Subject: Welding arms for our cells, 300 a year

Hello,

We run contract welding cells inside our customers' plants. We own the cells, work them two shifts a day and pay for every repair ourselves. We need a six-axis arc-welding robot arm, without its control cabinet, 300 a year.

It must carry a 4 kg torch and reach 1,410 mm from the waist axis to the centre of the wrist. The torch's centre of gravity lies up to 150 mm in front of the tool flange and 60 mm off its axis. The torch cable, 36 mm thick, has to run through the arm and out through the flange, because cables outside the arm snag on fixtures. A 6 kg wire feeder rides on the arm. It has four M8 holes: three in line at 0, 115 and 169 mm, and one 50 mm beside the last.

We want ±0.1 mm repeatability, 150° of swing to each side, and at least 170°/s on the three main axes and 300°/s on the wrist axes. Supply is 220 V and 3 kW. Earthing follows IEC 60204-1.

The torch fits an 80 mm pilot, six M5 on a 66 mm circle and one 5 mm dowel. Our pedestals have a 650 mm square top with M16 threads on a 380 mm square, and the whole base must stand within that top. The site hoist limits the arm to 180 kg.

Spatter and grinding dust get everywhere. Motors and other wearing parts must be changeable on site with hand tools. If a fault drives an axis into its end at full speed, we want to replace a cheap part, not a main part of the arm.

We aim to pay 12,000 euros an arm. You are a machine shop with a jobbing foundry: we will not fund permanent dies, and nobody should have to match or shim parts by hand.

Regards,
Head of Cell Operations

**Design reasoning**

## What the cells ask of each joint

The shoulder sits 160 mm ahead of the waist axis, the lower arm is 580 mm long, and the forearm runs 640 mm along a line 200 mm above the elbow. The reach is 160 + 580 + √(640² + 200²) = 1,410.5 mm.

The worst steady load is the arm stretched out level to its full reach. I estimate the links at 19 kg (lower arm), 27 (elbow), 12 (forearm) and 7 (wrist), drives included. The shoulder, J2, then holds (19 × 0.29 + 27 × 0.69 + 12 × 1.02 + 7 × 1.39 + 4 × 1.63) × 9.81 ≈ 516 N m. The feeder adds 6 × 9.81 × 0.51 = 30. The elbow, J3, holds about 175 N m. The wrist bend, J5, holds (4 × 0.38 + 7 × 0.14) × 9.81 = 25 N m, and the flange, J6, 4 × 9.81 × 0.06 = 2.4 N m. Over two shifts these must lie inside continuous ratings, not peaks.

## A way through for the torch cable

The cable decides the shape of the front half. It follows the roll axis through a guide tube with a 41 mm bore, passes beside a one-sided forearm, and leaves through a 42 mm bore in the flange. Near the wrist the forearm beam stands about 120 mm to one side, so the cable has open space to bend at the wrist.

A forked forearm would hold the wrist on both sides, but it puts a second beam at the far end of J2's lever. The J5 reducer has its own crossed roller bearing and can carry the wrist alone. To resist twist, the beam is a closed box between a window at each end.

## Three heavy joints

J1 to J3 use bought cycloidal reducers with built-in main bearings. J2's motor gives 6.4 × 145.6 × 0.74 = 690 N m, of which its reducer may carry 600, against 546. The next size down, at about 412 N m, would work above its rating with the arm stretched out. J3 gives 2.4 × 121 × 0.79 = 229 N m.

J1's motor could stand in the base, but it is 180 mm long and the deck's underside is only 55 mm above the pedestal. The base would have to grow upward or outward. So the motor rides on the turret and drives a 29 to 95 tooth gear pair ahead of a 32.5 to 1 hollow reducer. That gives 404 N m continuous and 1,010 N m peak. The pair's 0.12 mm of backlash shrinks through the reducer to 0.12 / 71.25 / 32.5 × 1,410 = 0.07 mm at full reach. Bored seats set the gear centres, and nobody shims them.

## A light wrist

J4 is a hollow strain-wave unit, belt-driven from a motor beside it: 1.27 × 83.3 × 0.68 = 72 N m. Bent square, the loaded wrist and the offset beam ask less than 40. J5's motor sits at the forearm's root, 400 mm from its joint, and drives a 100 to 1 strain-wave unit by belt: 0.48 × 100 × 0.68 = 33 N m.

For J6, a hollow unit like J4's would clear the cable, but it weighs 7.4 kg. That is about 5 kg more than gears, at 0.2 m from J5, or 10 N m more on a joint with 8 to spare. Instead a 25 to 1 planetary gearbox drives a 31 to 59 tooth pair round the hollow shaft, for 12 N m. These gears come after the gearbox, so their 0.1 mm of backlash would show as 0.1 / 44.25 × 60 = 0.14 mm at 60 mm off the axis. A sprung second leaf on the pinion takes it up to 3.2 N m at the flange, above the 2.4 needed.

## Ending a runaway cheaply

At full speed and reach J1's arm and load bring 475 J to the stop. A soft steel pin, 22 mm thick, takes it by bending 18 mm at 475 / 0.018 = 26 kN, or about 22 mm with the rotor's share. Its foot is held by two screws outside the turret's rim, so it is renewed with the arm standing.

J2 is geared 145.6 to 1 and reaches 181°/s. At 121 to 1 it would reach 218, and the stretched arm's 51 kg m² would bring about 115 J more to the stops. As it is, J2 brings about 425 J backward, or 455 with the feeder, and a 63 × 60 mm polyurethane buffer rated for 630 J absorbs it in about 26 mm. The same buffer in front would need about 23 / 122 rad = 11° of travel, and only about 8° remain before the arm meets the turret's rim. There a soft steel tube, 38 × 6 mm, flattens by about 9 mm instead and takes 345 J, at 345 / 0.009 = 38 kN mean. J3 has screw-in buffers, J4 and J5 jacketed pins. J6 turns no lead of its own and has no stop, so a fault there can wind up the torch cable.

## Three hundred a year without dies

The price and the ban on dies point to sand castings. Milled from solid, the lower arm would start as a block of about 758 × 204 × 136 mm, or 57 kg, most of it chips.

The turret, lower arm, elbow housing, forearm and wrist body are A356 aluminium, since each kilogram at the elbow costs J2 5.7 N m. The base loads no joint and is ductile iron. Most outer walls of the castings have 1.2° of draft, cored bores have at least 3 mm of stock, and each J2 or J3 motor seat is cut in one set-up with its reducer's seat.

The ring head and adapter plate are milled from 6061, because they are small and mostly precise faces. Hubs, sleeves and flanges are turned, gears are hobbed, and most covers and brackets are laser-cut sheet. Motors, reducers, seals, belts and motor pulleys are bought.

## Leads that turn with the joints

The harness rises through a fixed 44 mm sleeve in J1, then passes the shoulder and elbow in spring guards, along the first axis and across the second. At J4 two flat cables roll in a closed track round the hub. The J6 leads go through the hollow J5 reducer and take its turn as twist. Screwed ties keep the pull off the plugs.

Each motor's lead earths the link it is bolted to. The lower arm carries no motor, so it has its own earth wire. Lip seals close the cable track and wrist, and foam gaskets close the panel, the hatch and the forearm windows.

## Building it and mending it

The J1 reducer goes into the turret, the turret onto the base, and the sleeve up from below. Then come the J1 motor, the J2 drive and the lower arm. The elbow is built on a bench with both its drives and bolted on, followed by hub, ring, forearm, wrist and head. The harness is drawn in link by link.

The J1 to J3 motors unbolt from outside, with the arm slung from the site hoist for J2 and J3 because the brake leaves with the motor. A loose prop can slip and drop the arm on the fitter, so the sling must hold the arm beyond that joint, on the side to which it would fall, and be taut before the motor's screws are loosened. J4's motor comes off on its slide, and J5's through the forearm's root window. A new J4 belt needs the torch cable and the guide tube out, and a new J5 belt needs the J6 leads unplugged.

## Against the brief

The model below still lacks softer stops for J2, larger buffers for J3, and a stop for J6. No arm is released until all are in.

- **Payload:** to be tested. J2 is the tightest main joint, at 546 of 600 N m by calculation. The torch cable's own weight must fit into the 54 left, and the links are still to be weighed.
- **Two-shift duty:** to be tested, since acceleration comes on top of the holding loads. The reducers' life has to be worked out from the real work cycle first.
- **Reach:** met, 1,410.5 mm.
- **Swing:** met, 167° each way.
- **Torch cable:** it fits, with 41 mm at the narrowest bore. Its life is to be tested: at the full 135° of wrist bend it has room for a radius of only about 169 / tan 67.5° = 70 mm, under twice its thickness. The least radius that it bears must be asked of the buyer, and J5's range cut to keep it.
- **Flange, floor and feeder holes:** met as given.
- **Pedestal:** met. The base is about 457 mm wide and reaches 288 mm back from its centre, sockets included, of 325. At full forward lean, however, the elbow axis drops 62 mm below the base, so the controller's settings must bar the arm from the pedestal's edges and corners. They are not written yet.
- **Mass:** to be tested. The design figure is 150 kg. A tenth more would still pass.
- **Repeatability:** to be tested.
- **Speed:** to be tested. The design speeds are 218, 181 and 195°/s, then 340, 360 and 600. They run the motors above their rated 3,000 rpm, J5's at 6,000.
- **Supply:** 220 V is met. The 3 kW is to be tested, since the motors' ratings add up to 4.9 kW if all work at once. The drives must be set to hold the draw to 3 kW, and the speeds that this leaves worked out.
- **Earthing and dust:** to be tested.
- **Crash at full speed:** missed on J2 and on J6, which has no stop; not shown on J3; to be tested on the other axes. J3's arm and load bring ½ × 11.7 × 3.4² = 68 J, but by volume its 30 × 20 mm buffers take only about 48 of J2's 630, so they must grow. J2's stops take up the energy, but I estimate some 4.5 kN m on J1's main bearings, above the usual momentary rating for their size, and slight yielding at notches in the castings. After such a blow both castings and both reducers must be checked. J2's stops must be made softer; the travel that this takes, and the load then left on J1's bearings and the castings, have to be worked out. J6 needs a stop with a renewable pin, which leaves it less than half a turn each way. Between gear and bearing the ring head has a space 9 mm high and 8 mm deep for it; how a pin bent in there is drawn out again has to be worked out.
- **Site repairs:** possible with hand tools, plus the site hoist for J2's and J3's motors, for the reducers of J1 to J3 and for a new harness, whose first tie is reached only from under the base; times to be tested. Of the motors, J6's is the slowest, because the ring head and adapter plate come off first.
- **No dies, no matching by hand:** met.
- **Price:** not costed. Sand castings, laser-cut covers and bought drives serve it.

design.py (build123d, millimetres) builds the pieces and their assembly, and ends with product, the parts list, where each made piece names the folder of its shop programs. Its other words: bodies: what moves as one, the first standing still; joins: how the copies of a body hold; joints: a tree, each at 0 in the pose drawn; couples: gears, screws, belts and cables; cables: drawn only; order: each copy with the way it comes from, and how far; show: about six seconds of the product at work; stands: false if it is held, hung or bolted down; mounted: what a wall, door or bench holds; in_place: wound, tied or threaded where it sits; yearly: how many are made in a year; spec: the ratings, loads, sizes and flows of such a product; drives: what moves each axis; tools: tool points with their payload; unit: two parts of one bought reducer or screw. Part 1 of 5:

FILE: design.py
"""Six-axis hollow-wrist arc-welding robot: 4 kg payload, 1410.5 mm reach."""
import math
from functools import cache
from typing import NamedTuple

from build123d import *


# ---------------------------------------------------------------- axes and link frames
SHOULDER_OFFSET, SHOULDER_HEIGHT = 160, 440
ARM_LENGTH, ELBOW_OFFSET, FOREARM_LENGTH, FLANGE_Z = 580, 200, 640, 230
WAIST, LEAN, PITCH, BEND = -41, 53.5, 33, 9
WAIST_RANGE, ROLL_RANGE, BEND_RANGE, TWIST_RANGE = 167, 155, 135, 205  # each way
SHOULDER_RANGE, ELBOW_RANGE = (90, 150), (170, 75)  # back and forward; up and down
ELBOW_RISE = 90 - LEAN - PITCH  # J3, measured from the L-shaped home pose

# In every link frame x runs along the J2, J3 and J5 axes toward the motors, and z along the link.
HOME = Location()
BASE = Pos(0, 0, 16)  # on the steel bed that its four screws go into
TURRET = BASE * Rot(0, 0, WAIST)
ARM = TURRET * Pos(0, -SHOULDER_OFFSET, SHOULDER_HEIGHT) * Rot(-LEAN, 0, 0)
ELBOW = ARM * Pos(0, 0, ARM_LENGTH) * Rot(LEAN + PITCH, 0, 0)
FOREARM = ELBOW * Pos(0, ELBOW_OFFSET, 0)
WRIST = FOREARM * Pos(0, 0, FOREARM_LENGTH) * Rot(BEND, 0, 0)
FLIP = Rot(180, 0, 0)
SIDE = Plane.YZ.location  # z along the link's +x
FAR_SIDE = SIDE * Rot(0, 180, 0)  # z along the link's -x
REAR = Plane((0, 0, 0), (-1, 0, 0), (0, 1, 0)).location  # z along the link's +y
FRONT = Plane.XZ.location  # z along the link's -y

DRAFT, CORE_DRAFT, STOCK, SPOT = 1.2, 2, 3, 2  # of castings; stock on seats, depth of spot faces
LEAD_IN = 0.5
SEAL_SLOPE, GLAND_LEAD, GLAND_EDGE = math.tan(math.radians(20)), 1.5, 0.3  # lead-ins for a radial O-ring, ISO 3601-2: slope, length in the gland, radius of its edges
PLAY, WIDE_PLAY, TIGHT = 0.03, 0.15, -0.02  # on the diameter of pilots (H7: bored, or gauged and recut), of the large ones that centre no gear, and of a pressed hub
SHEET, GASKET, GASKET_SET = 2, 2, 1.3  # covers; foam gaskets, free and squeezed by 35%
SEAL_SINK, CLAMP_GAP = 0.3, 0.2  # lip seals below their seats' mouths; left open by a piece that clamps a bearing's ring
THREAD_PITCH = {3: 0.5, 4: 0.7, 5: 0.8, 6: 1, 8: 1.25, 10: 1.5, 12: 1.75, 16: 2}
CLEARANCE = {3: 3.4, 4: 4.5, 5: 5.5, 6: 6.6, 8: 9, 10: 11, 12: 13.5, 16: 18}
HEAD = {3: 5.5, 4: 7, 5: 8.5, 6: 10, 8: 13, 10: 16, 12: 18, 16: 24}  # ISO 4762
COUNTERBORE = {3: 6.5, 4: 8, 5: 10, 6: 11, 8: 15, 10: 18, 12: 21, 16: 33}
KEY = {8: (3, 1.8, 1.4), 14: (5, 3, 2.3), 19: (6, 3.5, 2.8), 22: (6, 3.5, 2.8)}  # DIN 6885: width, depth in shaft, in hub
END_SCREW = {8: 3, 14: 5, 19: 6, 22: 8}  # thread in a shaft's end
OVERRUN = 4  # degrees from the end of an axis's range to its stop


def polar(radius, angle, centre=(0, 0)):
    return centre[0] + radius * math.cos(math.radians(angle)), centre[1] + radius * math.sin(math.radians(angle))


def ring_of(pcd, count, start=0):
    return [polar(pcd / 2, start + 360 * k / count) for k in range(count)]


def corners(width, height, centre=(0, 0)):
    return [(centre[0] + i * width / 2, centre[1] + j * height / 2) for i, j in ((1, 1), (-1, 1), (-1, -1), (1, -1))]


# ---------------------------------------------------------------- holes and screws
class Bore(NamedTuple):
    """A machined hole. kind: drill (through), blind, tap, ream, spot (flat counterbore), seat (bored, with a lead-in) or gland (of a radial O-ring). way points out of it."""
    at: Vector
    way: Vector
    kind: str
    d: float
    depth: float
    core: float = 0  # the diameter that is already open
    pitch: float = 0


def bores(at, kind, d, depth, spots=((0, 0),), z=0, core=0, pitch=0):
    way = (at * Pos(0, 0, 1)).position - at.position
    pitch = pitch or (THREAD_PITCH[d] if kind == "tap" else 0)
    return [Bore((at * Pos(x, y, z)).position, way, kind, d, depth, core, pitch) for x, y in spots]


class Bolts(NamedTuple):
    """A set of screws. at: the tapped face, z toward the heads; grip: from there to the heads."""
    at: Location
    spots: list
    m: int
    length: float
    grip: float
    standard: str = "ISO4762"

    def tapped(self, place, depth=0):
        depth = depth or math.ceil(self.length - self.grip + 1.5 * THREAD_PITCH[self.m])
        return bores(place.inverse() * self.at, "tap", self.m, depth, self.spots)

    def clear(self, place, top=None, bottom=0):
        at, top = place.inverse() * self.at, self.grip if top is None else top
        sunk = bores(at, "spot", COUNTERBORE[self.m], top - self.grip, self.spots, top) if top > self.grip else []
        return bores(at, "drill", CLEARANCE[self.m], top - bottom, self.spots, top) + sunk

    def screws(self):
        return [self.at * Pos(x, y, self.grip) * make_screw(self.standard, self.m, self.length) for x, y in self.spots]


class Dowel(NamedTuple):
    """at: the joint face; the pin is pressed in on the -z side."""
    at: Location
    d: float
    length: float

    def pressed(self, place):
        return bores(place.inverse() * self.at, "ream", self.d, self.length / 2 + 1)

    def slip(self, place):
        return bores(place.inverse() * self.at * FLIP, "ream", self.d + 0.03, self.length / 2 + 1)

    def pin(self):
        return self.at * Pos(0, 0, -self.length / 2) * make_dowel(self.d, self.length)


def witness(at):
    """A small blind hole that marks an axis's zero."""
    return bores(at, "blind", 2.5, 1.5)


TIE_STRAP, TIE_HEAD, TIE_EYE, TIE_POST_R = (4.8, 1.3), (5.6, 10.6, 8), (5.3, 1.9), 7  # width, thickness; along, across, up; hole, thickness


class Tie(NamedTuple):
    """A cable tie with a screw eye, drawn round a bundle of leads. at: the bundle's middle, y along it; the eye lies toward -x and -z."""
    at: Location
    d: float

    @property
    def eye(self):
        return Vector(-self.d / 2 - TIE_HEAD[0] - TIE_EYE[0], 0, -(self.d + TIE_STRAP[1] + TIE_HEAD[2]) / 2)

    @property
    def bolt(self):
        return Bolts(self.at * Pos(self.eye), [(0, 0)], 5, 8, TIE_EYE[1], "ISO7380")

    def post(self, place, height):
        return slab(disc(TIE_POST_R), 0, -height, place.inverse() * self.bolt.at, -CORE_DRAFT)


def tie_on(seat, d):
    """The tie whose eye lies on that seat."""
    return Tie(seat * Pos(-Tie(HOME, d).eye), d)


# ---------------------------------------------------------------- bought drive units
class Servo(NamedTuple):
    """AC servo with brake and absolute encoder. z = 0 is the flange's face; the shaft points to -z."""
    frame: float
    pilot: float
    pcd: float
    m: int
    shaft: float
    reach: float  # of the shaft
    flange: float
    body: float  # where the frame ends
    brake: float  # where the brake ends
    length: float
    cap: float  # diameter of the encoder's cap
    ribs: int
    watts: int
    torque: float
    grams: int


WAIST_SERVO = Servo(110, 95, 130, 8, 19, 40, 12, 105, 145, 180, 80, 3, 1500, 4.8, 6800)
SHOULDER_SERVO = Servo(130, 110, 145, 8, 22, 55, 18, 139, 183, 241, 92, 3, 2000, 6.4, 9600)
ELBOW_SERVO = Servo(80, 70, 90, 6, 19, 35, 9, 100, 148, 178, 66, 0, 750, 2.4, 3500)
ROLL_SERVO = Servo(80, 70, 90, 6, 19, 35, 9, 64, 102, 128, 66, 0, 400, 1.27, 2400)
BEND_SERVO = Servo(40, 30, 46, 4, 8, 25, 5, 64, 92, 112, 34, 0, 150, 0.48, 780)
WRIST_SERVO = Servo(40, 30, 46, 4, 8, 25, 5, 52, 80, 100, 34, 0, 100, 0.32, 650)
SHOULDER_OF_SHAFT, PILOT_HEIGHT = 5, 2.5
MOTOR_SEAT = 8  # depth of the J2 and J3 motor seats, each cut in one set-up with its reducer's seat


class Cycloidal(NamedTuple):
    """Two-stage cycloidal reducer with its own main bearings. z = 0 is the output face; the input is at +z."""
    od: float
    pcd: float
    count: int
    m: int
    spigot: float
    flange: tuple
    length: float
    carrier: float
    out_pcd: float
    out_m: int
    crank: float  # radius on which the three crankshafts stand
    sun: float  # diameter of the input gear
    ratio: float
    rated: int  # N m, the mean over the work cycle
    grams: int


WAIST_REDUCER = Cycloidal(226, 208, 8, 10, 190, (36, 60), 74, 150, 118, 12, 54, 64, 32.5, 490, 14600)
SHOULDER_REDUCER = Cycloidal(190, 175, 16, 8, 160, (12, 40), 70, 130, 84, 12, 38, 19, 145.6, 600, 9300)
ELBOW_REDUCER = Cycloidal(145, 132, 16, 6, 118, (8, 32), 58, 96, 66, 10, 28, 16, 121, 245, 4700)
POST_ANGLES, BOLT_SPREAD = (60, 180, 300), 19  # the carrier's posts carry two output screws each


class StrainWave(NamedTuple):
    """Hollow strain wave unit with its own crossed roller bearing. z = 0 is the flange's seat; the output is at +z."""
    od: float
    flange: float
    pcd: float
    m: int
    body: float
    depth: float
    out_z: float
    length: float
    bore: float
    shaft: float
    out_d: float
    out_pcd: float
    in_d: float
    in_pcd: float
    in_m: int
    ratio: int


ROLL_REDUCER = StrainWave(175, 14, 158, 6, 140, 40, 30, 79, 46, 55, 118, 88, 64, 55, 4, 50)
BEND_REDUCER = StrainWave(84, 7, 74, 3, 64, 28.5, 20, 56.5, 19, 24, 54, 40, 32, 25.5, 3, 100)
GEARBOX_SIZE, GEARBOX_LENGTH, GEARBOX_SPIGOT, GEARBOX_RATIO = 42, 44, 36, 25  # planetary, J6
GEARBOX_SHAFT, GEARBOX_SHOULDER, GEARBOX_REACH = 14, 1, 16


class GearPair(NamedTuple):
    module: float
    pinion: int
    wheel: int
    angle: float  # from the wheel to the pinion
    backlash: float  # by which each gear's teeth are thinned

    @property
    def centre(self):
        return polar(self.module * (self.pinion + self.wheel) / 2, self.angle)

    def tip(self, teeth):
        return self.module * (teeth + 2) / 2


WAIST_GEARS = GearPair(1.5, 29, 95, 110, 0.06)
TWIST_GEARS = GearPair(1.5, 31, 59, 187, 0.05)
# J6's pinion is a scissor gear, so its mesh needs no setting. A leaf with the same teeth turns on its hub, and four springs lie half in the pockets of each.
# The leaf's pockets are shifted by more than the largest backlash: in mesh the springs press the two against opposite flanks, with 3.2 N m at the flange
PINION_FACE, LEAF_BORE, LEAF_T, LEAF_SHIFT = 11.5, 24, 4.4, 0.45
LEAF_SPRINGS, LEAF_SPRING_R, LEAF_POCKET, LEAF_SPRING = 4, 16, (6, 10, 2.1), (0.7, 4, 7, 12.3)  # pocket: width, length, depth; spring: wire, outside, active coils, free length
BELT_PITCH, BELT_WIDTH, PITCH_LINE, GROOVE_W, GROOVE_DEPTH = 5, 9, 0.57, 3.1, 2.16  # HTD 5M
PULLEY_WIDTH, PULLEY_RIM = BELT_WIDTH + 2, (2.2, 1.2)  # the pulleys' rims: height, thickness
RIM_T, RIM_RECESS = 1, 1.5  # the rims of J5's driven pulley: one is a disc under its screws, the other is turned on and centres it


def pitch_radius(count):
    return BELT_PITCH * count / (2 * math.pi)


class BeltDrive(NamedTuple):
    """Teeth of the motor's pulley, of the reducer's pulley and of the belt."""
    driver: int
    driven: int
    teeth: int

    @property
    def step(self):
        return pitch_radius(self.driven) - pitch_radius(self.driver)

    @property
    def centres(self):
        free = BELT_PITCH * (self.teeth - (self.driver + self.driven) / 2)
        return (free + math.sqrt(free ** 2 - 8 * self.step ** 2)) / 4


ROLL_BELT, BEND_BELT = BeltDrive(30, 50, 96), BeltDrive(24, 24, 184)

# ---------------------------------------------------------------- base
DRUM_R, DRUM_H, DRUM_WALL = 196, 143, 8
DECK, DRAINS = (55, 65), ring_of(300, 6, 30)
WAIST_SEAT_Z, DECK_BOSS_R, PILOT_DEPTH = 72, 86, 3
DECK_RIBS, DECK_RIB = 6, [(72, -4), (194, -4), (194, 4), (72, 4)]
FOOT = [(160, -70), (268, -54, 14), (304, -19, 26), (304, 19, 26), (268, 54, 14), (160, 70)]  # along a diagonal
FOOT_H, FOOT_RIB_H = 23, 47
FOOT_RIB = ([(170, 51), (258, 40), (258, 48), (170, 61)], [(170, 53), (190, 50), (190, 56), (170, 59)])  # foot and crest
ANCHOR_SQUARE = 380  # floor: four 18 holes for M16
BOX = [(-112, 140), (112, 140), (112, 260, 10), (-112, 260, 10)]  # connector box
BOX_H, PANEL_Y, PANEL_Z, PANEL_SIZE, PANEL_WINDOW = 110, 264, 57, (204, 100), (170, 70)
STOP_R, STOP_PIN_SPREAD = 211, 4
# The base's stop pin is soft steel in a polyurethane sleeve. Struck at full speed and reach (475 J) it bends 18 at 26 kN.
# Its foot is screwed on outside the turret's rim, and draws out to the back to be renewed
STOP_PIN, STOP_SEAT_Z, STOP_SLEEVE = (22, 46, 2), 112, (31, 14)  # pin: diameter, height, root radius; sleeve: outside, height
STOP_FOOT, STOP_FOOT_T = [(-90, -14, 8), (90, -14, 8), (90, 31, 8), (-90, 31, 8)], 14
STOP_SCREWS, STOP_SCREW_BOSS = [(-76, 17), (76, 17)], (11, 31)  # boss: radius, depth
SLEEVE_D, SLEEVE_BORE, SLEEVE_FLANGE, SLEEVE_TOP = 50, 44, (72, 5), 201
CORD, CORD_SET, SLEEVE_GLAND = 2, 1.5, (53.1, 2.6)  # O-rings: free, squeezed by 25%; the recess for the one round the sleeve, behind its lead-in
SLEEVE_COLLAR = (SLEEVE_GLAND[0] - 0.3, GLAND_LEAD)  # fills that lead-in, and keeps the ring behind it
DECK_O_RING, HUB_O_RING, INLET_AT, NIPPLE_AT = 94, 19, polar(43, 120), (-112, 222, 44)  # bores of the O-rings under the carriers; J1's grease inlet
EARTH_POST, BASE_TIE_AT = (60, 222, 70), (78, 210, 21)  # the tie: radius, angle, height

# ---------------------------------------------------------------- turret
PLATE_R, PLATE_Z = 228, (160, 188)
SKIRT_R, SKIRT_Z, HUB_R, UNDERSIDE_Z = 191, 146, 119, 176
RIM_WALL, STOP_BOSS = 10, 76  # under the plate's rim
GEAR_ROOM_R, GEAR_ROOM_Z, WAIST_PAD_Z, WAIST_WHEEL_Z, GEAR_FACE = 91, 175, 198, 158, 12
LEG_Z, LEG_WALL = (184, 368), 11
LEG_FOOT = [(-100, -174, 6), (36, -174, 30), (156, -74, 8), (156, -30, 8), (-100, -64, 6)]
LEG_TOP = [(-100, -238, 6), (3, -238, 30), (147, -90, 8), (147, -50, 8), (-100, -82, 6)]
CRADLE = [(-250, 385), (-203, 336, 6), (-117, 336, 6), (-70, 385)]  # under the shoulder motor
LEG_WINDOW = [(-60, 212, 16), (70, 212, 16), (70, 296, 16), (-60, 296, 16)]
SHOULDER_RING_R, SHOULDER_RING_X, SHOULDER_MOTOR_X, SHOULDER_BOSS = 97, (-102, -50), 13, (158, 46, 10)  # boss: width, corner, taper
CHEEK = [(-233, 356), (-84, 330), (-66, 440), (-160, 440), (-251, 408)]
RING_LUG = [(-200, 490), (-72, 470), (-72, 540, 14), (-116, 550, 24), (-152, 541, 20), (-176, 554, 6), (-200, 554, 3)]
LOCK_HOLE, LOCK_PIN_HOLE = (-89, 526), (-91, 513)  # for the bar that locks the arm in transport
CASE_Z, CASE = 259, [(40, -150), (200, -150, 105), (200, 90, 6), (160, 144, 20), (58, 192, 10), (58, -50)]
CASE_ROOM = [(76, -104, 10), (50, -139, 6), (188, -139, 93), (188, 84, 6), (153, 134, 12), (72, 170, 6)]
CASE_PAD = [(180, -44), (206, -44, 2), (206, 82, 2), (180, 82)]
EYE_BLOCKS = (([(126, 18, 3), (160, 18, 3), (160, 68, 3), (126, 68, 3)], 296), ([(110, 60, 4), (158, 60, 4), (158, 134, 4), (110, 134, 4)], 286))
EYE_AT, BLOCK_HOLES, BLOCK_SCREWS = (136, 86), [(56, 286), (30, 273)], ((79, 273), (149, 122))  # the eye takes a guide rope
GUARD_RIB, GUARD_RIB_X = [(39, 250), (181, 250), (180, 264), (132, 348, 30), (42, 348, 8)], (63, 77)
RIB_LEDGE = [(60, 258), (112, 258), (112, 304, 3), (60, 304, 3)]
BRACKET = [(-95, 184), (-204, 184), (-270, 228, 4), (-270, 275, 4), (-95, 275)]  # seen from the front
BRACKET_Y, BRACKET_ROOM = (-100, -38), [(-112, 200, 5), (-208, 200, 5), (-261, 234, 5), (-261, 266, 5), (-112, 266, 5)]  # open to the back
STOP_PAD = [(-210, 243, 4), (-98, 243), (-98, 270), (-210, 270, 4)]
STOP_PAD_Y, GUARD_FOOT, GUARD_D = -120, (-242, -68), 24
# J2's forward stop is a soft steel tube beside the leg. Struck at full speed and reach (345 J) it flattens by about 9 at some 40 kN, short of the arm meeting the plate's rim.
# It is then renewed, and the front buffer with it
TUBE_D, TUBE_WALL, TUBE_LENGTH, TUBE_FLAT = 38, 6, 36, 1  # the length that flattens; depth of the flat that it lies on
TUBE_LEAD, TUBE_SHIFT = 6, 2  # the buffer stands square to it when it has pressed it in so far; its middle then lies so much nearer the axis
TUBE_TAIL, TUBE_DOWEL_Y, TUBE_SCREW_Y, TUBE_DOWEL_PLAY = (28, 4.5), -25, -37, 0.2  # tail: length, thickness
TUBE_WASHER = (6.4, 12, 1.6)  # ISO 7089 M6
FRONT_BLOCK, FRONT_BLOCK_H = [(-25, -48, 5), (36, -48), (36, 20), (-25, 20)], 24  # the tube lies on it, let into the bracket with room to spread
PIER_GUSSET, PIER_GUSSET_X = [(-78, 184), (-36, 184), (-36, 306, 10), (-84, 350)], (-99, -86)  # ties the pier to the leg's back corner
PIER_BLEND, PIER_BLEND_Y = [(-112, 270), (-112, 286), (-99, 288, 10), (-97, 300), (-97, 270)], (-84, -36)  # between the two, seen from the front
REAR_BLOCK = (70, 66, 18)  # the shoulder's rear buffer lands square on it: width, length, height
REAR_PIER, PIER_AT, PIER_ROOF_Z = (60, 58, 15), (-137, -48), 260  # carries it down to the plate, in front of the harness: width, length, walls

# ---------------------------------------------------------------- lower arm
ARM_X, ARM_WALL, ARM_STEP_Z = (-222, -149, -112), 8, 76  # outer face, parting, inner face
ARM_PROFILE = [(0, 0, 74), (86, 30, 10), (184, 150, -120), (0, ARM_LENGTH, 63), (-184, 150, -120), (-86, 30, 10)]  # circles
ARM_SLOPE = [(-230, 420), (-160, 516), (-160, 700), (-230, 700)]
ARM_ROOM = [(-214, -80), (-166, -80), (-166, 112), (-120, 122), (-120, 504), (-156, 504), (-214, 422)]
ARM_RINGS = ((102, -196), (76, -108))  # radius and face: shoulder, elbow
ARM_BOSSES = ((72, -139), (54, -101))
SHOULDER_HUB_X, ELBOW_HUB_X, ELBOW_COVER_X = -167, -127, -163
ARM_WINDOWS, ARM_WINDOW, SHOULDER_WINDOW_R, ELBOW_POCKET_R = (170, 320), (110, 68), 53, 47
ARM_COVER = [(0, 0, 66), (252, 110, -200), (32, 385, 20), (-32, 385, 20), (-252, 110, -200)]
ELBOW_COVER_R, HARNESS_X = 60, -186
BUFFER_D, BUFFER_H, BUFFER_M = 30, 20, 8
BUFFER_CAP = 2  # the shoulder's front buffer is steel under so much polyurethane, which leaves the stroke to the stop tube
BUFFER_SEATS = ((-132, -84, 122), (-136, -70, 452), (-122, 73, 474))  # shoulder forward, elbow down, elbow up
BUFFER_BLOCK, BUFFER_BLOCK_X = 38, (-108, -100, -100)
BUFFER_BOSS, FEED_RIB_X, FEED_RIB_Y = 26, -150, 39  # inside the arm: width of an elbow buffer's boss, and the faces of the two ribs that feed their blocks from the hub
FRONT_BOSS, FRONT_BOSS_X = [(-96, 100, 6), (-30, 100, 6), (-42, 146, 20), (-60, 176, 6), (-96, 176, 6)], -162  # inside the arm, it spreads the front buffer's blow into three walls
# The shoulder's rear buffer is solid polyurethane. At full speed and reach (425 J with rotor and weight) it gives 25 at about 38 kN
REAR_BUFFER_AT, REAR_BUFFER_SIZE, REAR_BUFFER_BLOCK = (-144, 84, 128), (63, 60, 10), 72  # diameter, height, thread
ARM_EARTH_POST = (-180, -22, 290)  # under the arm's cover
POST_RIB = (20, 5)  # inside the arm, it feeds the posts of the ties and the earth wire from the elbow's hub: width, height
LOCK_BOSS, LOCK_BOSS_X = [(36, 390, 22), (42, 430, 14), (2, 418, 8)], -86
LOCK_PIN_HOLES, COVER_SEAM = [(18, 408), (40, 412)], 0.4  # the cover parts on the shoulder axis, to come off round the harness

# ---------------------------------------------------------------- elbow housing
ELBOW_RING_R, ELBOW_RING_X, ELBOW_MOTOR_X = 75, (-72, -30, 9), 12
WEB = [(0, 0, ELBOW_RING_R), (-46, -55, 8), (24, -55, 8), (76, -18, 12), (82, 140, 6), (70, 140, 6)]  # circles
WEB_X, WEB_POCKET, WEB_POCKET_X = -62, [(-70, 80), (56, 80, 6), (56, 120), (68, 140), (-70, 140)], (-51, -10)
RING_STOP, RING_HOLES = [(-60, -8), (-94, -8, 4), (-84, -46, 4), (-50, -40)], [(0, 60), (-60, 0), (0, -55)]
GEAR_CASE_Z, TABLE_Z, COLLAR_Z, ROLL_RING_Z = 76, 152, 168, 180
GEAR_CASE_R, LOBE_R, COLLAR_R, ROLL_RING_R = 115, 67, 112, 116
LOBE_ANGLE, LOBE_PAD, LOBE_PLUG_R, LOBE_HOLE = -22, (56, 3), 176, (101, 78, 126)  # pad: radius, height
LOBE_AT = polar(ROLL_BELT.centres, LOBE_ANGLE)
CASE_RECESS, CASE_RECESS_Z = [(13, 60), (82, 60), (82, 100, 6), (58, 104, 6), (13, 90, 4)], (91, 138)
COLLAR_TAB, TABLE_STEP = (-103, 26, 121), [(-168, 160, 3), (-122, 160, 3), (-112, 222, 3), (-168, 222, 10)]  # tab: angle, width, reach
TABLE_STRIP = [(-167, 65, 3), (-134, 65), (-134, 164), (-167, 164)]  # along the table's outer edge
TABLE = [(-170, 62, 6), (10, 62, 3), (10, 150), (-100, 225), (-170, 225, 12)]
TABLE_BOX = [(-169, 64, 6), (-56, 64), (-56, 150), (-100, 224), (-169, 224, 12)]
TABLE_BOX_Z, TABLE_ROOM = 106, [(-161, 72, 6), (-76, 72, 6), (-76, 112, 6), (-108, 180, 6), (-108, 210, 6), (-161, 210, 6)]
TABLE_POCKET, POCKET_Y, POCKET_WALLS = ((-120, -78), (114, 146)), 80, (12, 7)  # blind
HATCH_AT, HATCH_SIZE, HATCH_WINDOW, HATCH_SCREWS = (-171, 169, 129), (90, 40), (64, 26), corners(79, 28)  # to the wrist leads' connectors
LOOP_WELLS = (([(-125, 112), (-99, 112), (-99, 186, 4), (-103, 206, 4), (-125, 206)], 114, 146),  # room for these connectors, and their way to the track
              ([(-120, 166), (-90, 166, 4), (-90, 206, 4), (-120, 206)], 126, 147), ([(-103, 176, 4), (-85, 176), (-85, 206), (-103, 206, 4)], 140, 157))
ROLL_SEAT_Z, ROLL_BELT_Z, ROLL_ROOM_R, ROLL_PLATE = 134, 81, 97, 8
# The J4 motor slides 10 in, and the belt is led over its pulley through a window in the plate. It is then drawn out with 160 N, until the spans sound at 170 Hz
SLIDE_T, SLIDE_SCREWS, SLIDE_TRAVEL, PULLEY_HOLE = 6, corners(36, 100, (-4, 0)), (2, 10), 74
BELT_WINDOW_AT, BELT_WINDOW, BELT_COVER = (61, -23), (38, 92), (47, 116)
SLIDE = [(42, -42, 3), (42, 42, 3), (31, 62, 5), (-31, 62, 5), (-42, 42, 3), (-42, -42, 3), (-31, -62, 5), (31, -62, 5)]
LOOP_FLOOR_Z, LOOP_FLOOR_T, LOOP_ROOF_Z, LOOP_WALLS, LOOP_SEAT = 161, 1, 176, (62, 98), 200  # the track of J4's flat cables
LOOP_NOTCH, LOOP_PLUG = (-93, -14), (22, 10, 12, 22, 34)  # a connector: width, thickness; from its back to the plug's nose, the socket's mouth and the plug's end
LOOP_EAR, LOOP_ENTRY, LOOP_PINS = (-7.5, -5, 2), 4, 5  # its ear: across, along, thickness; the flat cable and the two leads lie so far off its middle
SEAL_COLLAR, RING_FACE_HOLES = (91, 15), [polar(104, a) for a in (-12, -22)]  # the roll ring's collar keeps spatter off its seal: radius, height
DOG_ANGLE, DOG_SEAT, DOG_SIZE, ROLL_STOP_R = 28, (76, 0, 184), (32, 51, 22), 106  # J4's stop, under the root's lug
ELBOW_PAD = (22, 30, 30)  # the upward buffer lands square on it: width, length, height
DOWN_PAD, DOWN_OVERRUN = (32, 31, 14), 2  # the same for the downward buffer, on the table's front
LOBE_BOSS = (9.5, 16)  # round the plate's screw at the lobe's front: radius, height
# The robot is lifted by one eye on the elbow's back. With the forearm level and the lower arm 20 degrees back, the eye is plumb over the centre of mass and 0.8 m above it
LIFTING_EYE_AT, EYE_PAD_R = (-28, 326, 115), 16
GUARD_HEAD, LEAD_EXIT = (-146, 110), (-142, 184)
GUARD_TIE_AT = (-130, 133, 98)  # a lug under the table, beside the upward pad: its tie holds the end of the guard that bends with J3
GUIDE_D, GUIDE_BORE, GUIDE_FLANGE, GUIDE_TOP = 45, 41, (72, 6), 228  # the torch cable's way
SHELF_Y, SHELF_T = 88, 4
SHELF = [(-58, 58, 5), (-58, -112, 8), (-32, -138, 8), (-8, -138, 5), (-8, -252, 3), (32, -252), (32, 58)]
SHELF_HOLES = [(12, -229), (12, -114), (-38, -60), (12, -60)]  # for the wire feeder

# ---------------------------------------------------------------- forearm
NECK_R, ROOT_Z, RIM_Z, RIM_TILT = 80, 208, 266, 6
ROOT_PLAN = [(0, 3, 81), (-400, 3, 140)]  # circles, seen along the roll axis
BEAM_X, BEAM_WALL, BEAM_BOSS_R, BEND_SEAT_X = (-176, -121), 7, 6, -118
BEAM_PROFILE = [(-80, 219, 10), (83, 219, 10), (67, 352, 30), (166, 512, -100), (0, FOREARM_LENGTH, 45), (-78, 442, -60), (-76, 309, 12)]
BEAM_AIR = [(130, RIM_Z), (130, 720), (-121, 720), (-121, 484, 200), (-88, 296, 45), (-46, RIM_Z, 50)]
GUSSET, GUSSET_Y = [(-130, 240), (16, 240), (-34, 286, 60), (-130, 420)], 29
BEAM_ROOM = [(-190, 200), (-58, 200), (-58, 264), (-94, 290), (-128, 484), (-128, 590), (-149, 590), (-149, 700), (-190, 700)]
POCKET_R, POCKET_Z, CLIP_HOLE = 51, 225, (-40, 312)
ROOT_LUGS = (([(50, -24), (106, -24, 5), (106, 24, 5), (50, 24)], 28, 230), ([(50, -22), (94, -22, 4), (94, 22, 4), (50, 22)], -62, 230))
LUG_HOLES, HUB_HOLES = [(97, s * 10) for s in (-1, 1)], (-42, -30)
# The beam is a closed box between its two windows, and the belt is passed up through it
BEAM_MIDDLE, COVER_ENDS, COVER_SEAT_X = (338, 514), (362, 500), -178
ROOT_SCREWS = [(-80, 219), (0, 217), (86, 216), (89, 290), (86, 350), (10, 350), (-52, 350), (-81, 290)]
TIP_SCREWS = [(54, 508), (42, 585), (26, 668), (-26, 668), (-29, 580), (-16, 508)]
TIP_COVER_T, BLISTER, BLISTER_SIZE = 3, ((12, 580), (0, FOREARM_LENGTH)), (15, 14, 2)  # the J6 leads turn in it: radius, height, wall
LEAD_GUIDE_X, LEAD_GUIDE_T, LEAD_GUIDE_R, LEAD_GUIDE_SCREWS = -170, 3, 22, [(-26, 606), (36, 606)]  # holds them on the J5 axis, and off the pulley
BEND_MOTOR_X, BEND_MOTOR_Y, MOTOR_PLATE_T = -148, 63, 4
MOTOR_TRAVEL, MOTOR_ROOM = 2.5, 3.5  # each way, to tension the belt
BELT_TILT = math.degrees(math.asin(BEND_MOTOR_Y / BEND_BELT.centres))
BEND_MOTOR_Z = FOREARM_LENGTH - BEND_BELT.centres * math.cos(math.radians(BELT_TILT))
MOTOR_PLATE_SLOTS = [(0, 46), (-40, 34), (-33, -14)]
WRIST_BUFFER_AT, WRIST_PIN, LEAD_SLOT = (-113, 11, 562), (25, 25, 14), ((-69.5, 0), 38, 14)  # the stop pins of J4 and J5: diameter, height, steel core; the slot passes the flat cables with their sockets

# ---------------------------------------------------------------- wrist
CUP_R, CUP_X = 49, (-116, -91, -58)  # rim, parting, end
BEND_FACE_X = BEND_SEAT_X + BEND_REDUCER.out_z
WRIST_FLOOR_X = BEND_FACE_X + 8
WRIST_BOX_X, WRIST_TOP, WRIST_BOX = -31, 120, [(-47, -30, 8), (30, -30, 8), (30, 123.5), (-47, 123.5)]  # as cast
WRIST_ROOM = [(-41, -24.5, 6), (24, -24.5, 6), (24, 108, 6), (-41, 108, 6)]
LINER_D, LINER_BORE, LINER_FLANGE, LINER_LENGTH, LINER_X = 15, 12, (29, 2), 76, WRIST_FLOOR_X - 1  # keeps the J6 leads off the turning shaft
VENT_AT, CUP_DRAIN = (17, 102), (0, -39)
LEAD_BUSH, WRIST_TIE_AT, WRIST_LOOP_R = (10, 15, 3, 1.5), (-83, -34, -8), 15.5  # bush: bore, collar, spigot's and collar's length; the leads' slack loop in the cup
WRIST_COVER = [(-45, -28, 6), (28, -28, 6), (28, 90, 4), (4, 90, 4), (4, 117, 2), (-45, 117, 2)]
BAND_T, LOBE = 11, [(-116, -71, 42), (-22, -66, 4), (-22, 12, 16), (-56, 63, 12), (-116, 63, 30)]
HEAD_R, HEAD_Z, LEDGE_Z, HEAD_PAD, HEAD_FLOOR = 64, (180, 211), 187, (66, 32), (53, 169)
PINION_HOOD, HOOD_Z = [(-110, -42, 5), (-30, -42), (-30, 28), (-110, 28, 24)], 203
TWIST_GEAR_Z, STUB_D = (181, 192), 50
BEARING, BEARING_TOP = (70, 100, 13), 214  # crossed rollers; it stands out of the head and centres the retainer
RETAINER_R, RETAINER_H = 66, 12
FLANGE_D, FLANGE_BORE, TOOL_PCD, TOOL_M = 80, 42, 66, 5  # tool face: 80 h7 pilot, six M5 on 66, one 5 H7
HOLDER, HOLDER_T, GROMMET_HOLE = 46, 3, 30
SLEEVE_SEAL, GUIDE_SEAL, STUB_SEAL, FLANGE_SEAL = (SLEEVE_D, 72, 8), (GUIDE_D, 62, 8), (STUB_D, 65, 8), (FLANGE_D, 100, 10)  # DIN 3760 lip seals
ROLL_SEAL = (2 * NECK_R, 175, 5)  # shuts the flat cables' track
# Zero marks: plates on J2, J3 and J5, glued on when the robot is calibrated, and witness holes on the others. They meet in the home pose, those of J5 with the wrist
# 51 degrees up. They need only find the right turn of the motor, about 3 mm at the least on the marks: the encoder's stored angle within that turn gives the zero.
ZERO_SIZE, INDEX_SIZE, ZERO_TICK, BEND_MARKS, RING_PAD_ANGLE = (40, 22), (9, 24), 8, (45, 96), 42
WAIST_MARK, ROLL_MARK, TWIST_MARK = 150, 118, 45

# ---------------------------------------------------------------- where the units sit
WAIST_CARRIER = BASE * Pos(0, 0, WAIST_SEAT_Z)
WAIST_CASE = TURRET * Pos(0, 0, WAIST_SEAT_Z) * Rot(0, 0, WAIST_GEARS.angle)
WAIST_WHEEL = TURRET * Pos(0, 0, WAIST_WHEEL_Z) * Rot(0, 0, WAIST_GEARS.angle)
WAIST_MOTOR = TURRET * Pos(*WAIST_GEARS.centre, WAIST_PAD_Z) * Rot(0, 0, WAIST_GEARS.angle)
SHOULDER_AXIS = TURRET * Pos(0, -SHOULDER_OFFSET, SHOULDER_HEIGHT) * SIDE
SHOULDER_FACE_X = SHOULDER_RING_X[0] - SHOULDER_REDUCER.flange[1]
SHOULDER_CASE = SHOULDER_AXIS * Pos(0, 0, SHOULDER_FACE_X)
SHOULDER_CARRIER = ARM * SIDE * Pos(0, 0, SHOULDER_FACE_X) * Rot(0, 0, 90)
SHOULDER_MOTOR = SHOULDER_AXIS * Pos(0, 0, SHOULDER_MOTOR_X)
ELBOW_FACE_X = ELBOW_RING_X[0] - ELBOW_REDUCER.flange[1]
ELBOW_CASE = ELBOW * SIDE * Pos(0, 0, ELBOW_FACE_X)
ELBOW_CARRIER = ARM * SIDE * Pos(0, ARM_LENGTH, ELBOW_FACE_X) * Rot(0, 0, -90)
ELBOW_MOTOR = ELBOW * SIDE * Pos(0, 0, ELBOW_MOTOR_X) * Rot(0, 0, -90)
ROLL_UNIT = FOREARM * Pos(0, 0, ROLL_SEAT_Z)
ROLL_INPUT = ROLL_UNIT * Rot(0, 0, LOBE_ANGLE)
ROLL_PULLEY = FOREARM * Pos(0, 0, ROLL_BELT_Z) * Rot(0, 0, LOBE_ANGLE)
ROLL_COVER = FOREARM * Pos(0, 0, GEAR_CASE_Z - ROLL_PLATE)
SLIDE_AT = ROLL_COVER * Pos(*LOBE_AT, -SLIDE_T)
ROLL_MOTOR = SLIDE_AT * Rot(0, 0, 90) * FLIP
ROLL_ROTOR = SLIDE_AT * Rot(0, 0, LOBE_ANGLE) * FLIP
HUB_Z = ROLL_SEAT_Z + ROLL_REDUCER.out_z
ROLL_HUB, ROLL_RING, GUIDE = FOREARM * Pos(0, 0, HUB_Z), FOREARM * Pos(0, 0, COLLAR_Z), ROLL_COVER
LOOP_FLOOR, DOG = FOREARM * Pos(0, 0, LOOP_FLOOR_Z), FOREARM * Rot(0, 0, DOG_ANGLE) * Pos(*DOG_SEAT)
# The wrist's leads part on both sides of J4, each time at a power and a signal connector
LOOP_SOCKETS = [ELBOW * Pos(x, y, HATCH_AT[2]) * FRONT * Rot(0, 0, 90) for x, y in ((-106, 173), (-122, 187))] + [FOREARM * Pos(-142, y, 238) * Rot(0, 0, 90) for y in (-40, -10)]
HATCH_SEAT = ELBOW * Pos(*HATCH_AT) * FAR_SIDE
HATCH_LID, BELT_LID = HATCH_SEAT * Pos(0, 0, GASKET_SET), ROLL_COVER * Pos(*BELT_WINDOW_AT) * FLIP
BEND_UNIT = FOREARM * SIDE * Pos(0, FOREARM_LENGTH, BEND_SEAT_X)
BEND_OUTPUT = WRIST * SIDE * Pos(0, 0, BEND_SEAT_X)
MOTOR_PLATE = FOREARM * SIDE * Pos(BEND_MOTOR_Y, BEND_MOTOR_Z, BEND_MOTOR_X)
BEND_MOTOR = MOTOR_PLATE
BEND_INPUT_Z = BEND_REDUCER.out_z + 1 - BEND_REDUCER.length
ALONG_BELT = Rot(0, 0, BELT_TILT - 90)
BEND_INPUT = BEND_UNIT * ALONG_BELT
DRIVEN_PULLEY = BEND_INPUT * Pos(0, 0, BEND_INPUT_Z) * FLIP
DRIVEN_TEETH = DRIVEN_PULLEY * Pos(0, 0, RIM_T)
BEND_ROTOR = MOTOR_PLATE * ALONG_BELT
BAND = WRIST * Pos(0, 0, WRIST_TOP)
LINER = WRIST * Pos(LINER_X) * FAR_SIDE
LEAD_GUIDE = FOREARM * Pos(LEAD_GUIDE_X - LEAD_GUIDE_T) * SIDE
LEAD_BUSHES = [LEAD_GUIDE * Pos(0, FOREARM_LENGTH) * FLIP, LINER * Pos(0, 0, -LINER_FLANGE[1]) * FLIP]
TWIST_MOTOR = BAND * Pos(*TWIST_GEARS.centre) * Rot(0, 180, 0)
GEARBOX = BAND * Pos(*TWIST_GEARS.centre, BAND_T)
GEARBOX_OUTPUT = GEARBOX * Pos(0, 0, GEARBOX_LENGTH) * Rot(0, 0, TWIST_GEARS.angle) * FLIP
PINION = GEARBOX_OUTPUT * Pos(0, 0, -GEARBOX_SHOULDER) * FLIP
LEAF = PINION * Pos(0, 0, PINION_FACE)
TWIST_SHAFT = WRIST * Rot(0, 0, TWIST_GEARS.angle)
HEAD_TOP = WRIST * Pos(0, 0, BEARING_TOP)
FLANGE = TWIST_SHAFT * Pos(0, 0, BEARING_TOP)
PANEL_FACE = Pos(0, PANEL_Y, PANEL_Z) * REAR
PANEL_SEAT = BASE * PANEL_FACE
PANEL = PANEL_SEAT * Pos(0, 0, GASKET_SET)
PANEL_T, SOCKET_Y, BOARD_AT, BOARD_SIZE, SPACER_H = 3, -10, (52, 0), (56, 64), 5
SOCKETS = ((-56, 44, 50.8, 39.7), (-4, 34, 39.7, 29.4))  # shells 28 and 22: place, cut-out, flange, square of screws

BOARD = PANEL * Pos(*BOARD_AT, -SPACER_H) * FLIP
ARM_LID, ELBOW_LID = ARM * Pos(ARM_X[0]) * FAR_SIDE, ARM * Pos(ELBOW_COVER_X, 0, ARM_LENGTH) * FAR_SIDE
BEAM_SEAT = FOREARM * Pos(COVER_SEAT_X - GASKET_SET) * SIDE
BEAM_LID = BEAM_SEAT * Pos(0, 0, -SHEET)
WRIST_LID, HEAD_LID = WRIST * Pos(WRIST_BOX_X) * SIDE, WRIST * Pos(HEAD_PAD[0], 0, sum(HEAD_Z) / 2) * SIDE
SHELF_AT = ELBOW * Pos(0, SHELF_Y + SHELF_T, 0) * FRONT
HOLDER_WALLS = [TURRET * Pos(BRACKET[2][0] - 2, -72, 256) * FAR_SIDE, ELBOW * Pos(TABLE[0][0] - 2, 98, 124) * FAR_SIDE]
HOLDERS = [wall * FAR_SIDE.inverse() * Pos(-2 * HOLDER_T, 0, HOLDER_T + 13) * Rot(0, 0, 180) for wall in HOLDER_WALLS]
BUFFERS = [ARM * Pos(*at) * (REAR if at[1] > 0 else FRONT) for at in BUFFER_SEATS]
FRONT_BUFFER, *ELBOW_BUFFERS = BUFFERS
REAR_BUFFER = ARM * Pos(*REAR_BUFFER_AT) * REAR
WRIST_BUFFERS = [FOREARM * Pos(*WRIST_BUFFER_AT) * SIDE, FOREARM * Pos(*polar(ROLL_STOP_R, DOG_ANGLE + 180), ROLL_RING_Z)]
FRONT_STOP = TURRET * Pos(0, -SHOULDER_OFFSET, SHOULDER_HEIGHT) * Rot(SHOULDER_RANGE[1] + OVERRUN, 0, 0) * Pos(*BUFFER_SEATS[0]) * FRONT * Pos(0, -TUBE_SHIFT, BUFFER_H - TUBE_LEAD + TUBE_D - TUBE_FLAT) * FLIP
REAR_STOP = TURRET * Pos(0, -SHOULDER_OFFSET, SHOULDER_HEIGHT) * Rot(-SHOULDER_RANGE[0] - OVERRUN, 0, 0) * Pos(*REAR_BUFFER_AT) * REAR * Pos(0, 0, REAR_BUFFER_SIZE[1])
UPWARD_STOP = ELBOW * Rot(ELBOW_RANGE[0] + OVERRUN - 90, 0, 0) * Pos(0, 0, -ARM_LENGTH) * Pos(*BUFFER_SEATS[2]) * REAR * Pos(0, 0, BUFFER_H)
DOWNWARD_STOP = ELBOW * Rot(-ELBOW_RANGE[1] - DOWN_OVERRUN - 90, 0, 0) * Pos(0, 0, -ARM_LENGTH) * Pos(*BUFFER_SEATS[1]) * FRONT * Pos(0, 0, BUFFER_H)
BASE_STOP = BASE * Pos(0, STOP_R, STOP_SEAT_Z)
EYE, LIFTING_EYE = TURRET * Pos(*EYE_AT, EYE_BLOCKS[1][1] + 2) * Rot(0, 0, 25), ELBOW * Pos(*LIFTING_EYE_AT) * REAR
ZERO_PLATE = TURRET * Pos(sum(SHOULDER_RING_X) / 2, RING_LUG[0][0], 540) * FRONT
RING_PADS = [ELBOW * Pos(-67) * Rot(angle, 0, 0) * Pos(0, 0, ELBOW_RING_R + 1) for angle in (0, RING_PAD_ANGLE)]
INDEX_PLATES = [ARM * Pos(-120, 0, ARM_LENGTH) * FRONT * Pos(0, 0, ARM_RINGS[1][0]) * Rot(0, DRAFT, 0), RING_PADS[0],
                FOREARM * Pos(-132, 0, FOREARM_LENGTH) * Rot(BEND_MARKS[0], 0, 0) * Pos(0, 0, 44.5) * Rot(0, DRAFT, 0),
                WRIST * Pos(-108) * Rot(BEND_MARKS[1], 0, 0) * Pos(0, 0, CUP_R + 0.5) * Rot(0, -DRAFT, 0)]
SIGHT_PLUG, GREASE_PLUG = FOREARM * Pos(*polar(LOBE_PLUG_R, LOBE_ANGLE), TABLE_Z + LOBE_PAD[1]), WRIST * Pos(-68, -55, LEDGE_Z)  # the first shows J4's belt on its motor's pulley, which runs dry
# Grease goes in at one port of J1 to J3 and pushes the old through the reducer to the other: J1 from the nipple on the base to the turret's plug, J2 and J3 from the motor's side to the carrier's middle
FILL_PLUGS = [TURRET * Pos(*polar(76, 200), WAIST_PAD_Z), SHOULDER_AXIS * Pos(82, 0, -24) * Rot(0, 90, 0), ELBOW * Pos(-18, -10, -63) * FLIP]
DRAIN_PLUGS = [ARM * Pos(SHOULDER_HUB_X + SPOT) * FAR_SIDE, ARM * Pos(ELBOW_HUB_X + SPOT, 0, ARM_LENGTH) * FAR_SIDE]
INLET, NIPPLE = BASE * Pos(*INLET_AT, DECK[0] + SPOT) * FLIP, BASE * Pos(*NIPPLE_AT) * FAR_SIDE
VENT = WRIST_LID * Pos(*VENT_AT)
# Ties in every link from the base to the wrist keep the harness's pull off the plugs
BASE_TIE, TURRET_TIE = Tie(BASE * Rot(0, 0, BASE_TIE_AT[1] - 90) * Pos(0, *BASE_TIE_AT[::2]) * FLIP, 35), Tie(TURRET * Pos(-112, -5, 238) * Rot(0, 0, -90), 22)
MOTOR_TIE = Tie(TURRET * Pos(48, -12, 315) * REAR, 21)
ARM_TIES = [Tie(ARM * Pos(HARNESS_X, 0, z) * FAR_SIDE, TURRET_TIE.d) for z in ARM_WINDOWS]
ELBOW_TIE = tie_on(ROLL_COVER * Pos(-40, -72) * FLIP * Rot(0, 0, -90), 15)
BEAM_TIES = [tie_on(FOREARM * Pos(x, *at) * FAR_SIDE * Rot(0, 0, 180), 9) for x, at in ((-134, CLIP_HOLE), (-135, (10, 524)))]
WRIST_TIE = tie_on(WRIST * Pos(*WRIST_TIE_AT) * SIDE, BEAM_TIES[0].d)
GUARD_TIE = tie_on(ELBOW * Pos(*GUARD_TIE_AT) * FAR_SIDE, GUARD_D + 1)
TIES = [BASE_TIE, TURRET_TIE, *ARM_TIES, ELBOW_TIE, *BEAM_TIES, MOTOR_TIE, WRIST_TIE, GUARD_TIE]


# ---------------------------------------------------------------- screw sets
def case_bolts(unit, at, length):
    return Bolts(at * Pos(0, 0, unit.flange[1]) * FLIP, ring_of(unit.pcd, unit.count, 180 / unit.count), unit.m, length, unit.flange[1] - unit.flange[0])


def output_bolts(unit, at, length, grip):
    return Bolts(at * FLIP, [polar(unit.out_pcd / 2, a + s) for a in POST_ANGLES for s in (-BOLT_SPREAD, BOLT_SPREAD)], unit.out_m, length, grip)


def motor_bolts(servo, at, length):
    return Bolts(at, ring_of(servo.pcd, 4, 45), servo.m, length, servo.flange)


def end_bolt(at, reach, shaft, standard="ISO4762"):
    """Holds a pinion against its shaft's shoulder, through a washer."""
    m = END_SCREW[shaft]
    return Bolts(at * Pos(0, 0, -reach) * FLIP, [(0, 0)], m, {3: 8, 5: 12, 6: 16}[m], 1 + END_WASHER[m][1], standard)


def draw_bolt(at, servo, length, grip):
    """Goes through a reducer's input gear, and draws it onto the motor shaft's shoulder."""
    return Bolts(at * Pos(0, 0, -servo.reach) * FLIP, [(0, 0)], END_SCREW[servo.shaft], length, grip)


END_WASHER = {3: (12, 1), 5: (28, 1.5), 6: (24, 2)}  # outside, thickness
ANCHORS = Bolts(BASE, corners(ANCHOR_SQUARE, ANCHOR_SQUARE), 16, 40, FOOT_H - SPOT + 3)
WAIST_CASE_BOLTS = case_bolts(WAIST_REDUCER, WAIST_CASE, 40)
WAIST_OUT_BOLTS = output_bolts(WAIST_REDUCER, WAIST_CARRIER, 30, WAIST_SEAT_Z - DECK[0] - SPOT)
WAIST_WHEEL_BOLTS = Bolts(WAIST_WHEEL, ring_of(74, 6), 5, 12, 6)
WAIST_MOTOR_BOLTS = motor_bolts(WAIST_SERVO, WAIST_MOTOR, 25)
WAIST_END = end_bolt(WAIST_MOTOR, WAIST_SERVO.reach, WAIST_SERVO.shaft)
SLEEVE = BASE * Pos(0, 0, DECK[0] + SPOT)
SLEEVE_BOLTS = Bolts(SLEEVE * FLIP, ring_of(62, 3), 4, 12, SLEEVE_FLANGE[1])
STOP_PINS = Bolts(TURRET * Pos(0, 0, PLATE_Z[0]) * FLIP, [polar(STOP_R, 90 + s) for s in (-STOP_PIN_SPREAD, STOP_PIN_SPREAD)], 16, 25, 0)
STOP_BOLTS = Bolts(BASE_STOP, STOP_SCREWS, 10, 30, STOP_FOOT_T)
TUBE_BOLT = Bolts(FRONT_STOP, [(0, TUBE_SCREW_Y)], 6, 20, TUBE_TAIL[1] + TUBE_WASHER[2])
BRASS_BOLT = Bolts(TURRET * Pos(EYE_BLOCKS[1][0][1][0]) * SIDE, BLOCK_SCREWS[:1], 5, 8, 0, "ISO7380")  # earth point for the user's equipment
BLOCK_BOLT = Bolts(TURRET * Pos(0, 0, EYE_BLOCKS[1][1]), BLOCK_SCREWS[1:], 5, 8, 0, "ISO7380")
SHOULDER_CASE_BOLTS = case_bolts(SHOULDER_REDUCER, SHOULDER_CASE, 45)
SHOULDER_GRIP, HARD_WASHER = SHOULDER_FACE_X - SHOULDER_HUB_X - SPOT, (13, 20, 2)  # the washers spread the screws' load on the aluminium
SHOULDER_OUT_BOLTS = output_bolts(SHOULDER_REDUCER, SHOULDER_CARRIER, 40, SHOULDER_GRIP + HARD_WASHER[2])
SHOULDER_MOTOR_BOLTS = motor_bolts(SHOULDER_SERVO, SHOULDER_MOTOR, 35)
SHOULDER_END = draw_bolt(SHOULDER_MOTOR, SHOULDER_SERVO, 65, 50)
ELBOW_CASE_BOLTS = case_bolts(ELBOW_REDUCER, ELBOW_CASE, 35)
ELBOW_OUT_BOLTS = output_bolts(ELBOW_REDUCER, ELBOW_CARRIER, 35, ELBOW_FACE_X - ELBOW_HUB_X - SPOT)
ELBOW_MOTOR_BOLTS = motor_bolts(ELBOW_SERVO, ELBOW_MOTOR, 20)
ELBOW_END = draw_bolt(ELBOW_MOTOR, ELBOW_SERVO, 50, 39)
ROLL_CASE_BOLTS = Bolts(ROLL_UNIT, ring_of(ROLL_REDUCER.pcd, 12), 6, 25, ROLL_REDUCER.flange)
ROLL_OUT_BOLTS = Bolts(ROLL_HUB, ring_of(ROLL_REDUCER.out_pcd, 12, 15), 6, 70, POCKET_Z - HUB_Z)
ROLL_WEB = ROLL_SEAT_Z + ROLL_REDUCER.out_z + 1 - ROLL_REDUCER.length - ROLL_BELT_Z
ROLL_PULLEY_BOLTS = Bolts(ROLL_PULLEY * Pos(0, 0, ROLL_WEB) * FLIP, ring_of(ROLL_REDUCER.in_pcd, 6), 4, 10, ROLL_WEB, "ISO7380")
ROLL_MOTOR_BOLTS = motor_bolts(ROLL_SERVO, ROLL_MOTOR, 14)
SLIDE_BOLTS = Bolts(SLIDE_AT * Pos(0, 0, SLIDE_T) * FLIP, SLIDE_SCREWS, 5, 14, SLIDE_T + 1)
ROLL_END = end_bolt(ROLL_ROTOR, ROLL_SERVO.reach, ROLL_SERVO.shaft)
ROLL_COVER_SPOTS = [polar(100.5, a) for a in (25, 70, 115, 160, 205, 245, 290)] + [polar(60.5, a, LOBE_AT) for a in (-36, 20)]
ROLL_COVER_BOLTS = Bolts(ROLL_COVER * Pos(0, 0, ROLL_PLATE) * FLIP, [(x, -y) for x, y in ROLL_COVER_SPOTS], 4, 16, ROLL_PLATE)
ROLL_RING_BOLTS = Bolts(ROLL_RING, ring_of(212, 8, DOG_ANGLE - 22.5), 5, 16, 6)
DOG_BOLTS = Bolts(DOG * Pos(0, 0, DOG_SIZE[2] / 2) * SIDE, [(-12, 0), (12, 0)], 8, 35, 20)
LOOP_BOLTS = [Bolts(at * Pos(LOOP_EAR[0], -LOOP_PLUG[1] / 2, LOOP_EAR[1]) * REAR, [(0, 0)], 3, 8, LOOP_EAR[2], "ISO7380") for at in LOOP_SOCKETS]
HATCH_BOLTS = Bolts(HATCH_SEAT, HATCH_SCREWS, 4, 10, GASKET_SET + SHEET, "ISO7380")
BELT_LID_BOLTS = Bolts(BELT_LID, [(0, s * (BELT_COVER[1] / 2 - 6)) for s in (-1, 1)], 4, 8, SHEET, "ISO7380")
GUIDE_BOLTS = Bolts(GUIDE * FLIP, ring_of(60, 3), 4, 12, GUIDE_FLANGE[1])
SHELF_BOLTS = Bolts(ELBOW * Pos(0, SHELF_Y, 0) * REAR, corners(36, 46, (28, 19)), 8, 16, SHELF_T)
BEND_CASE_BOLTS = Bolts(BEND_UNIT, ring_of(BEND_REDUCER.pcd, 12), 3, 16, BEND_REDUCER.flange)
BEND_OUT_BOLTS = Bolts(BEND_OUTPUT * Pos(0, 0, BEND_REDUCER.out_z), ring_of(BEND_REDUCER.out_pcd, 12, 15), 3, 10, 6)
PULLEY_BOLTS = Bolts(DRIVEN_PULLEY, ring_of(BEND_REDUCER.in_pcd, 6), 3, 18, PULLEY_WIDTH + 2 * RIM_T, "ISO7380")
LINER_BOLTS = Bolts(LINER * FLIP, ring_of(23, 3, 90), 3, 8, LINER_FLANGE[1], "ISO7380")
BEND_MOTOR_BOLTS = motor_bolts(BEND_SERVO, BEND_MOTOR, 10)
BEND_END = end_bolt(BEND_ROTOR, BEND_SERVO.reach, BEND_SERVO.shaft, "ISO7380")
MOTOR_PLATE_BOLTS = Bolts(MOTOR_PLATE * Rot(0, 180, 0), [(-x, y) for x, y in MOTOR_PLATE_SLOTS], 5, 12, MOTOR_PLATE_T + 1)
BAND_BOLTS = Bolts(BAND, [(-90, -40), (-38, -40), (-90, 23), (-38, 23)], 4, 16, 6.5)
HEAD_BOLTS = Bolts(BAND * Pos(0, 0, BAND_T) * FLIP, [(-92, 56), (-34, 57), (-88, -55), (-64, -55)], 4, 16, 6.5)
TWIST_MOTOR_BOLTS = Bolts(GEARBOX * FLIP, ring_of(WRIST_SERVO.pcd, 4, 45), 4, 22, BAND_T + WRIST_SERVO.flange)
TWIST_END = end_bolt(GEARBOX_OUTPUT, GEARBOX_REACH, GEARBOX_SHAFT, "ISO7380")
RETAINER_BOLTS = Bolts(WRIST * Pos(0, 0, HEAD_Z[1]), ring_of(116, 12, 15), 4, 16, 10.5)
FLANGE_SPIGOT = 4
FLANGE_BOLTS = Bolts(FLANGE * Pos(0, 0, -FLANGE_SPIGOT), ring_of(60, 6, 30), 4, 25, 15)
PANEL_BOLTS = Bolts(PANEL_SEAT, corners(188, 84) + [(0, 42), (0, -42)], 5, 12, GASKET_SET + PANEL_T, "ISO7380")
SOCKET_BOLTS = Bolts(PANEL * Pos(0, 0, PANEL_T), [p for x, _, _, square in SOCKETS for p in corners(square, square, (x, SOCKET_Y))], 3, 6, 3)
EARTH_BOLT = Bolts(PANEL * Pos(0, 0, PANEL_T), [(-30, 26)], 5, 16, 1)
EARTH_STUD = PANEL * Pos(*EARTH_BOLT.spots[0]) * Rot(0, 180, 0)
LOCK_WASHER_T, LUG_T, LUG_END, LUG_BARREL = 0.6, 1.7, 15.75, 4.8  # of the earth wire
BOND_BOLT = Bolts(BASE * Pos(*EARTH_POST) * REAR, [(0, 0)], 5, 12, LOCK_WASHER_T + LUG_T)  # earths the base itself
ARM_BOND_BOLT = BOND_BOLT._replace(at=ARM * Pos(*ARM_EARTH_POST) * FAR_SIDE * Rot(0, 0, -90))  # earths the lower arm, which carries no motor
EARTH_POINTS = (EARTH_STUD, BOND_BOLT.at, ARM_BOND_BOLT.at)
BOARD_BOLTS = Bolts(PANEL * Pos(*BOARD_AT) * FLIP, corners(BOARD_SIZE[0] - 9, BOARD_SIZE[1] - 9), 3, 10, SPACER_H + 1.6)
ARM_LID_BOLTS = Bolts(ARM_LID, [polar(60, a) for a in (20, 160)] + [(s * 44, z) for s in (-1, 1) for z in (90, 245, 390)], 4, 10, SHEET, "ISO7380")
SHOULDER_LID_BOLTS = ARM_LID_BOLTS._replace(spots=[polar(60, a) for a in (200, 270, 340)])
ELBOW_LID_BOLTS = Bolts(ELBOW_LID, ring_of(108, 4, 45), 4, 10, SHEET, "ISO7380")
BEAM_LID_BOLTS, TIP_LID_BOLTS = [Bolts(FOREARM * Pos(COVER_SEAT_X) * FAR_SIDE, [(-y, z) for y, z in spots], 4, 12, GASKET_SET + t, "ISO7380") for spots, t in ((ROOT_SCREWS, SHEET), (TIP_SCREWS, TIP_COVER_T))]
LEAD_GUIDE_BOLTS = Bolts(FOREARM * Pos(LEAD_GUIDE_X) * FAR_SIDE, [(-y, z) for y, z in LEAD_GUIDE_SCREWS], 4, 10, LEAD_GUIDE_T, "ISO7380")
WRIST_LID_BOLTS = Bolts(WRIST_LID, [(-39, -22), (22, -22), (22, 83), (-39, 83)], 3, 8, SHEET, "ISO7380")
HEAD_LID_BOLTS = Bolts(HEAD_LID, corners(44, 20), 3, 8, SHEET, "ISO7380")
HOLDER_BOLTS = [Bolts(wall, [(-12, 0), (12, 0)], 5, 10, HOLDER_T) for wall in HOLDER_WALLS]
TAB_BOLTS = [Bolts(at * Pos(HOLDER - 8, HOLDER / 2 + 2 * HOLDER_T, -HOLDER_T - 9) * REAR, [(0, 0)], 5, 8, 0, "ISO7380") for at in HOLDERS]
WAIST_DOWEL = Dowel(WAIST_CARRIER * Pos(-WAIST_REDUCER.out_pcd / 2), 8, 16)
SHOULDER_DOWEL = Dowel(SHOULDER_CARRIER * Pos(-22), 8, 20)
ELBOW_DOWEL = Dowel(ELBOW_CARRIER * Pos(-18), 6, 16)
TUBE_DOWEL = Dowel(FRONT_STOP * Pos(0, TUBE_DOWEL_Y), 6, 16)
HUB_DOWEL = Dowel(FOREARM * Pos(68, 0, ROOT_Z), 6, 16)
PLATE_DOWELS = [Dowel(FOREARM * Pos(*polar(100.5, a), GEAR_CASE_Z) * FLIP, 5, 14) for a in (45, 225)]
BAND_DOWELS = [Dowel(BAND * Pos(x, y, BAND_T), 4, 12) for x, y in ((-106, -12), (-48, -57))]
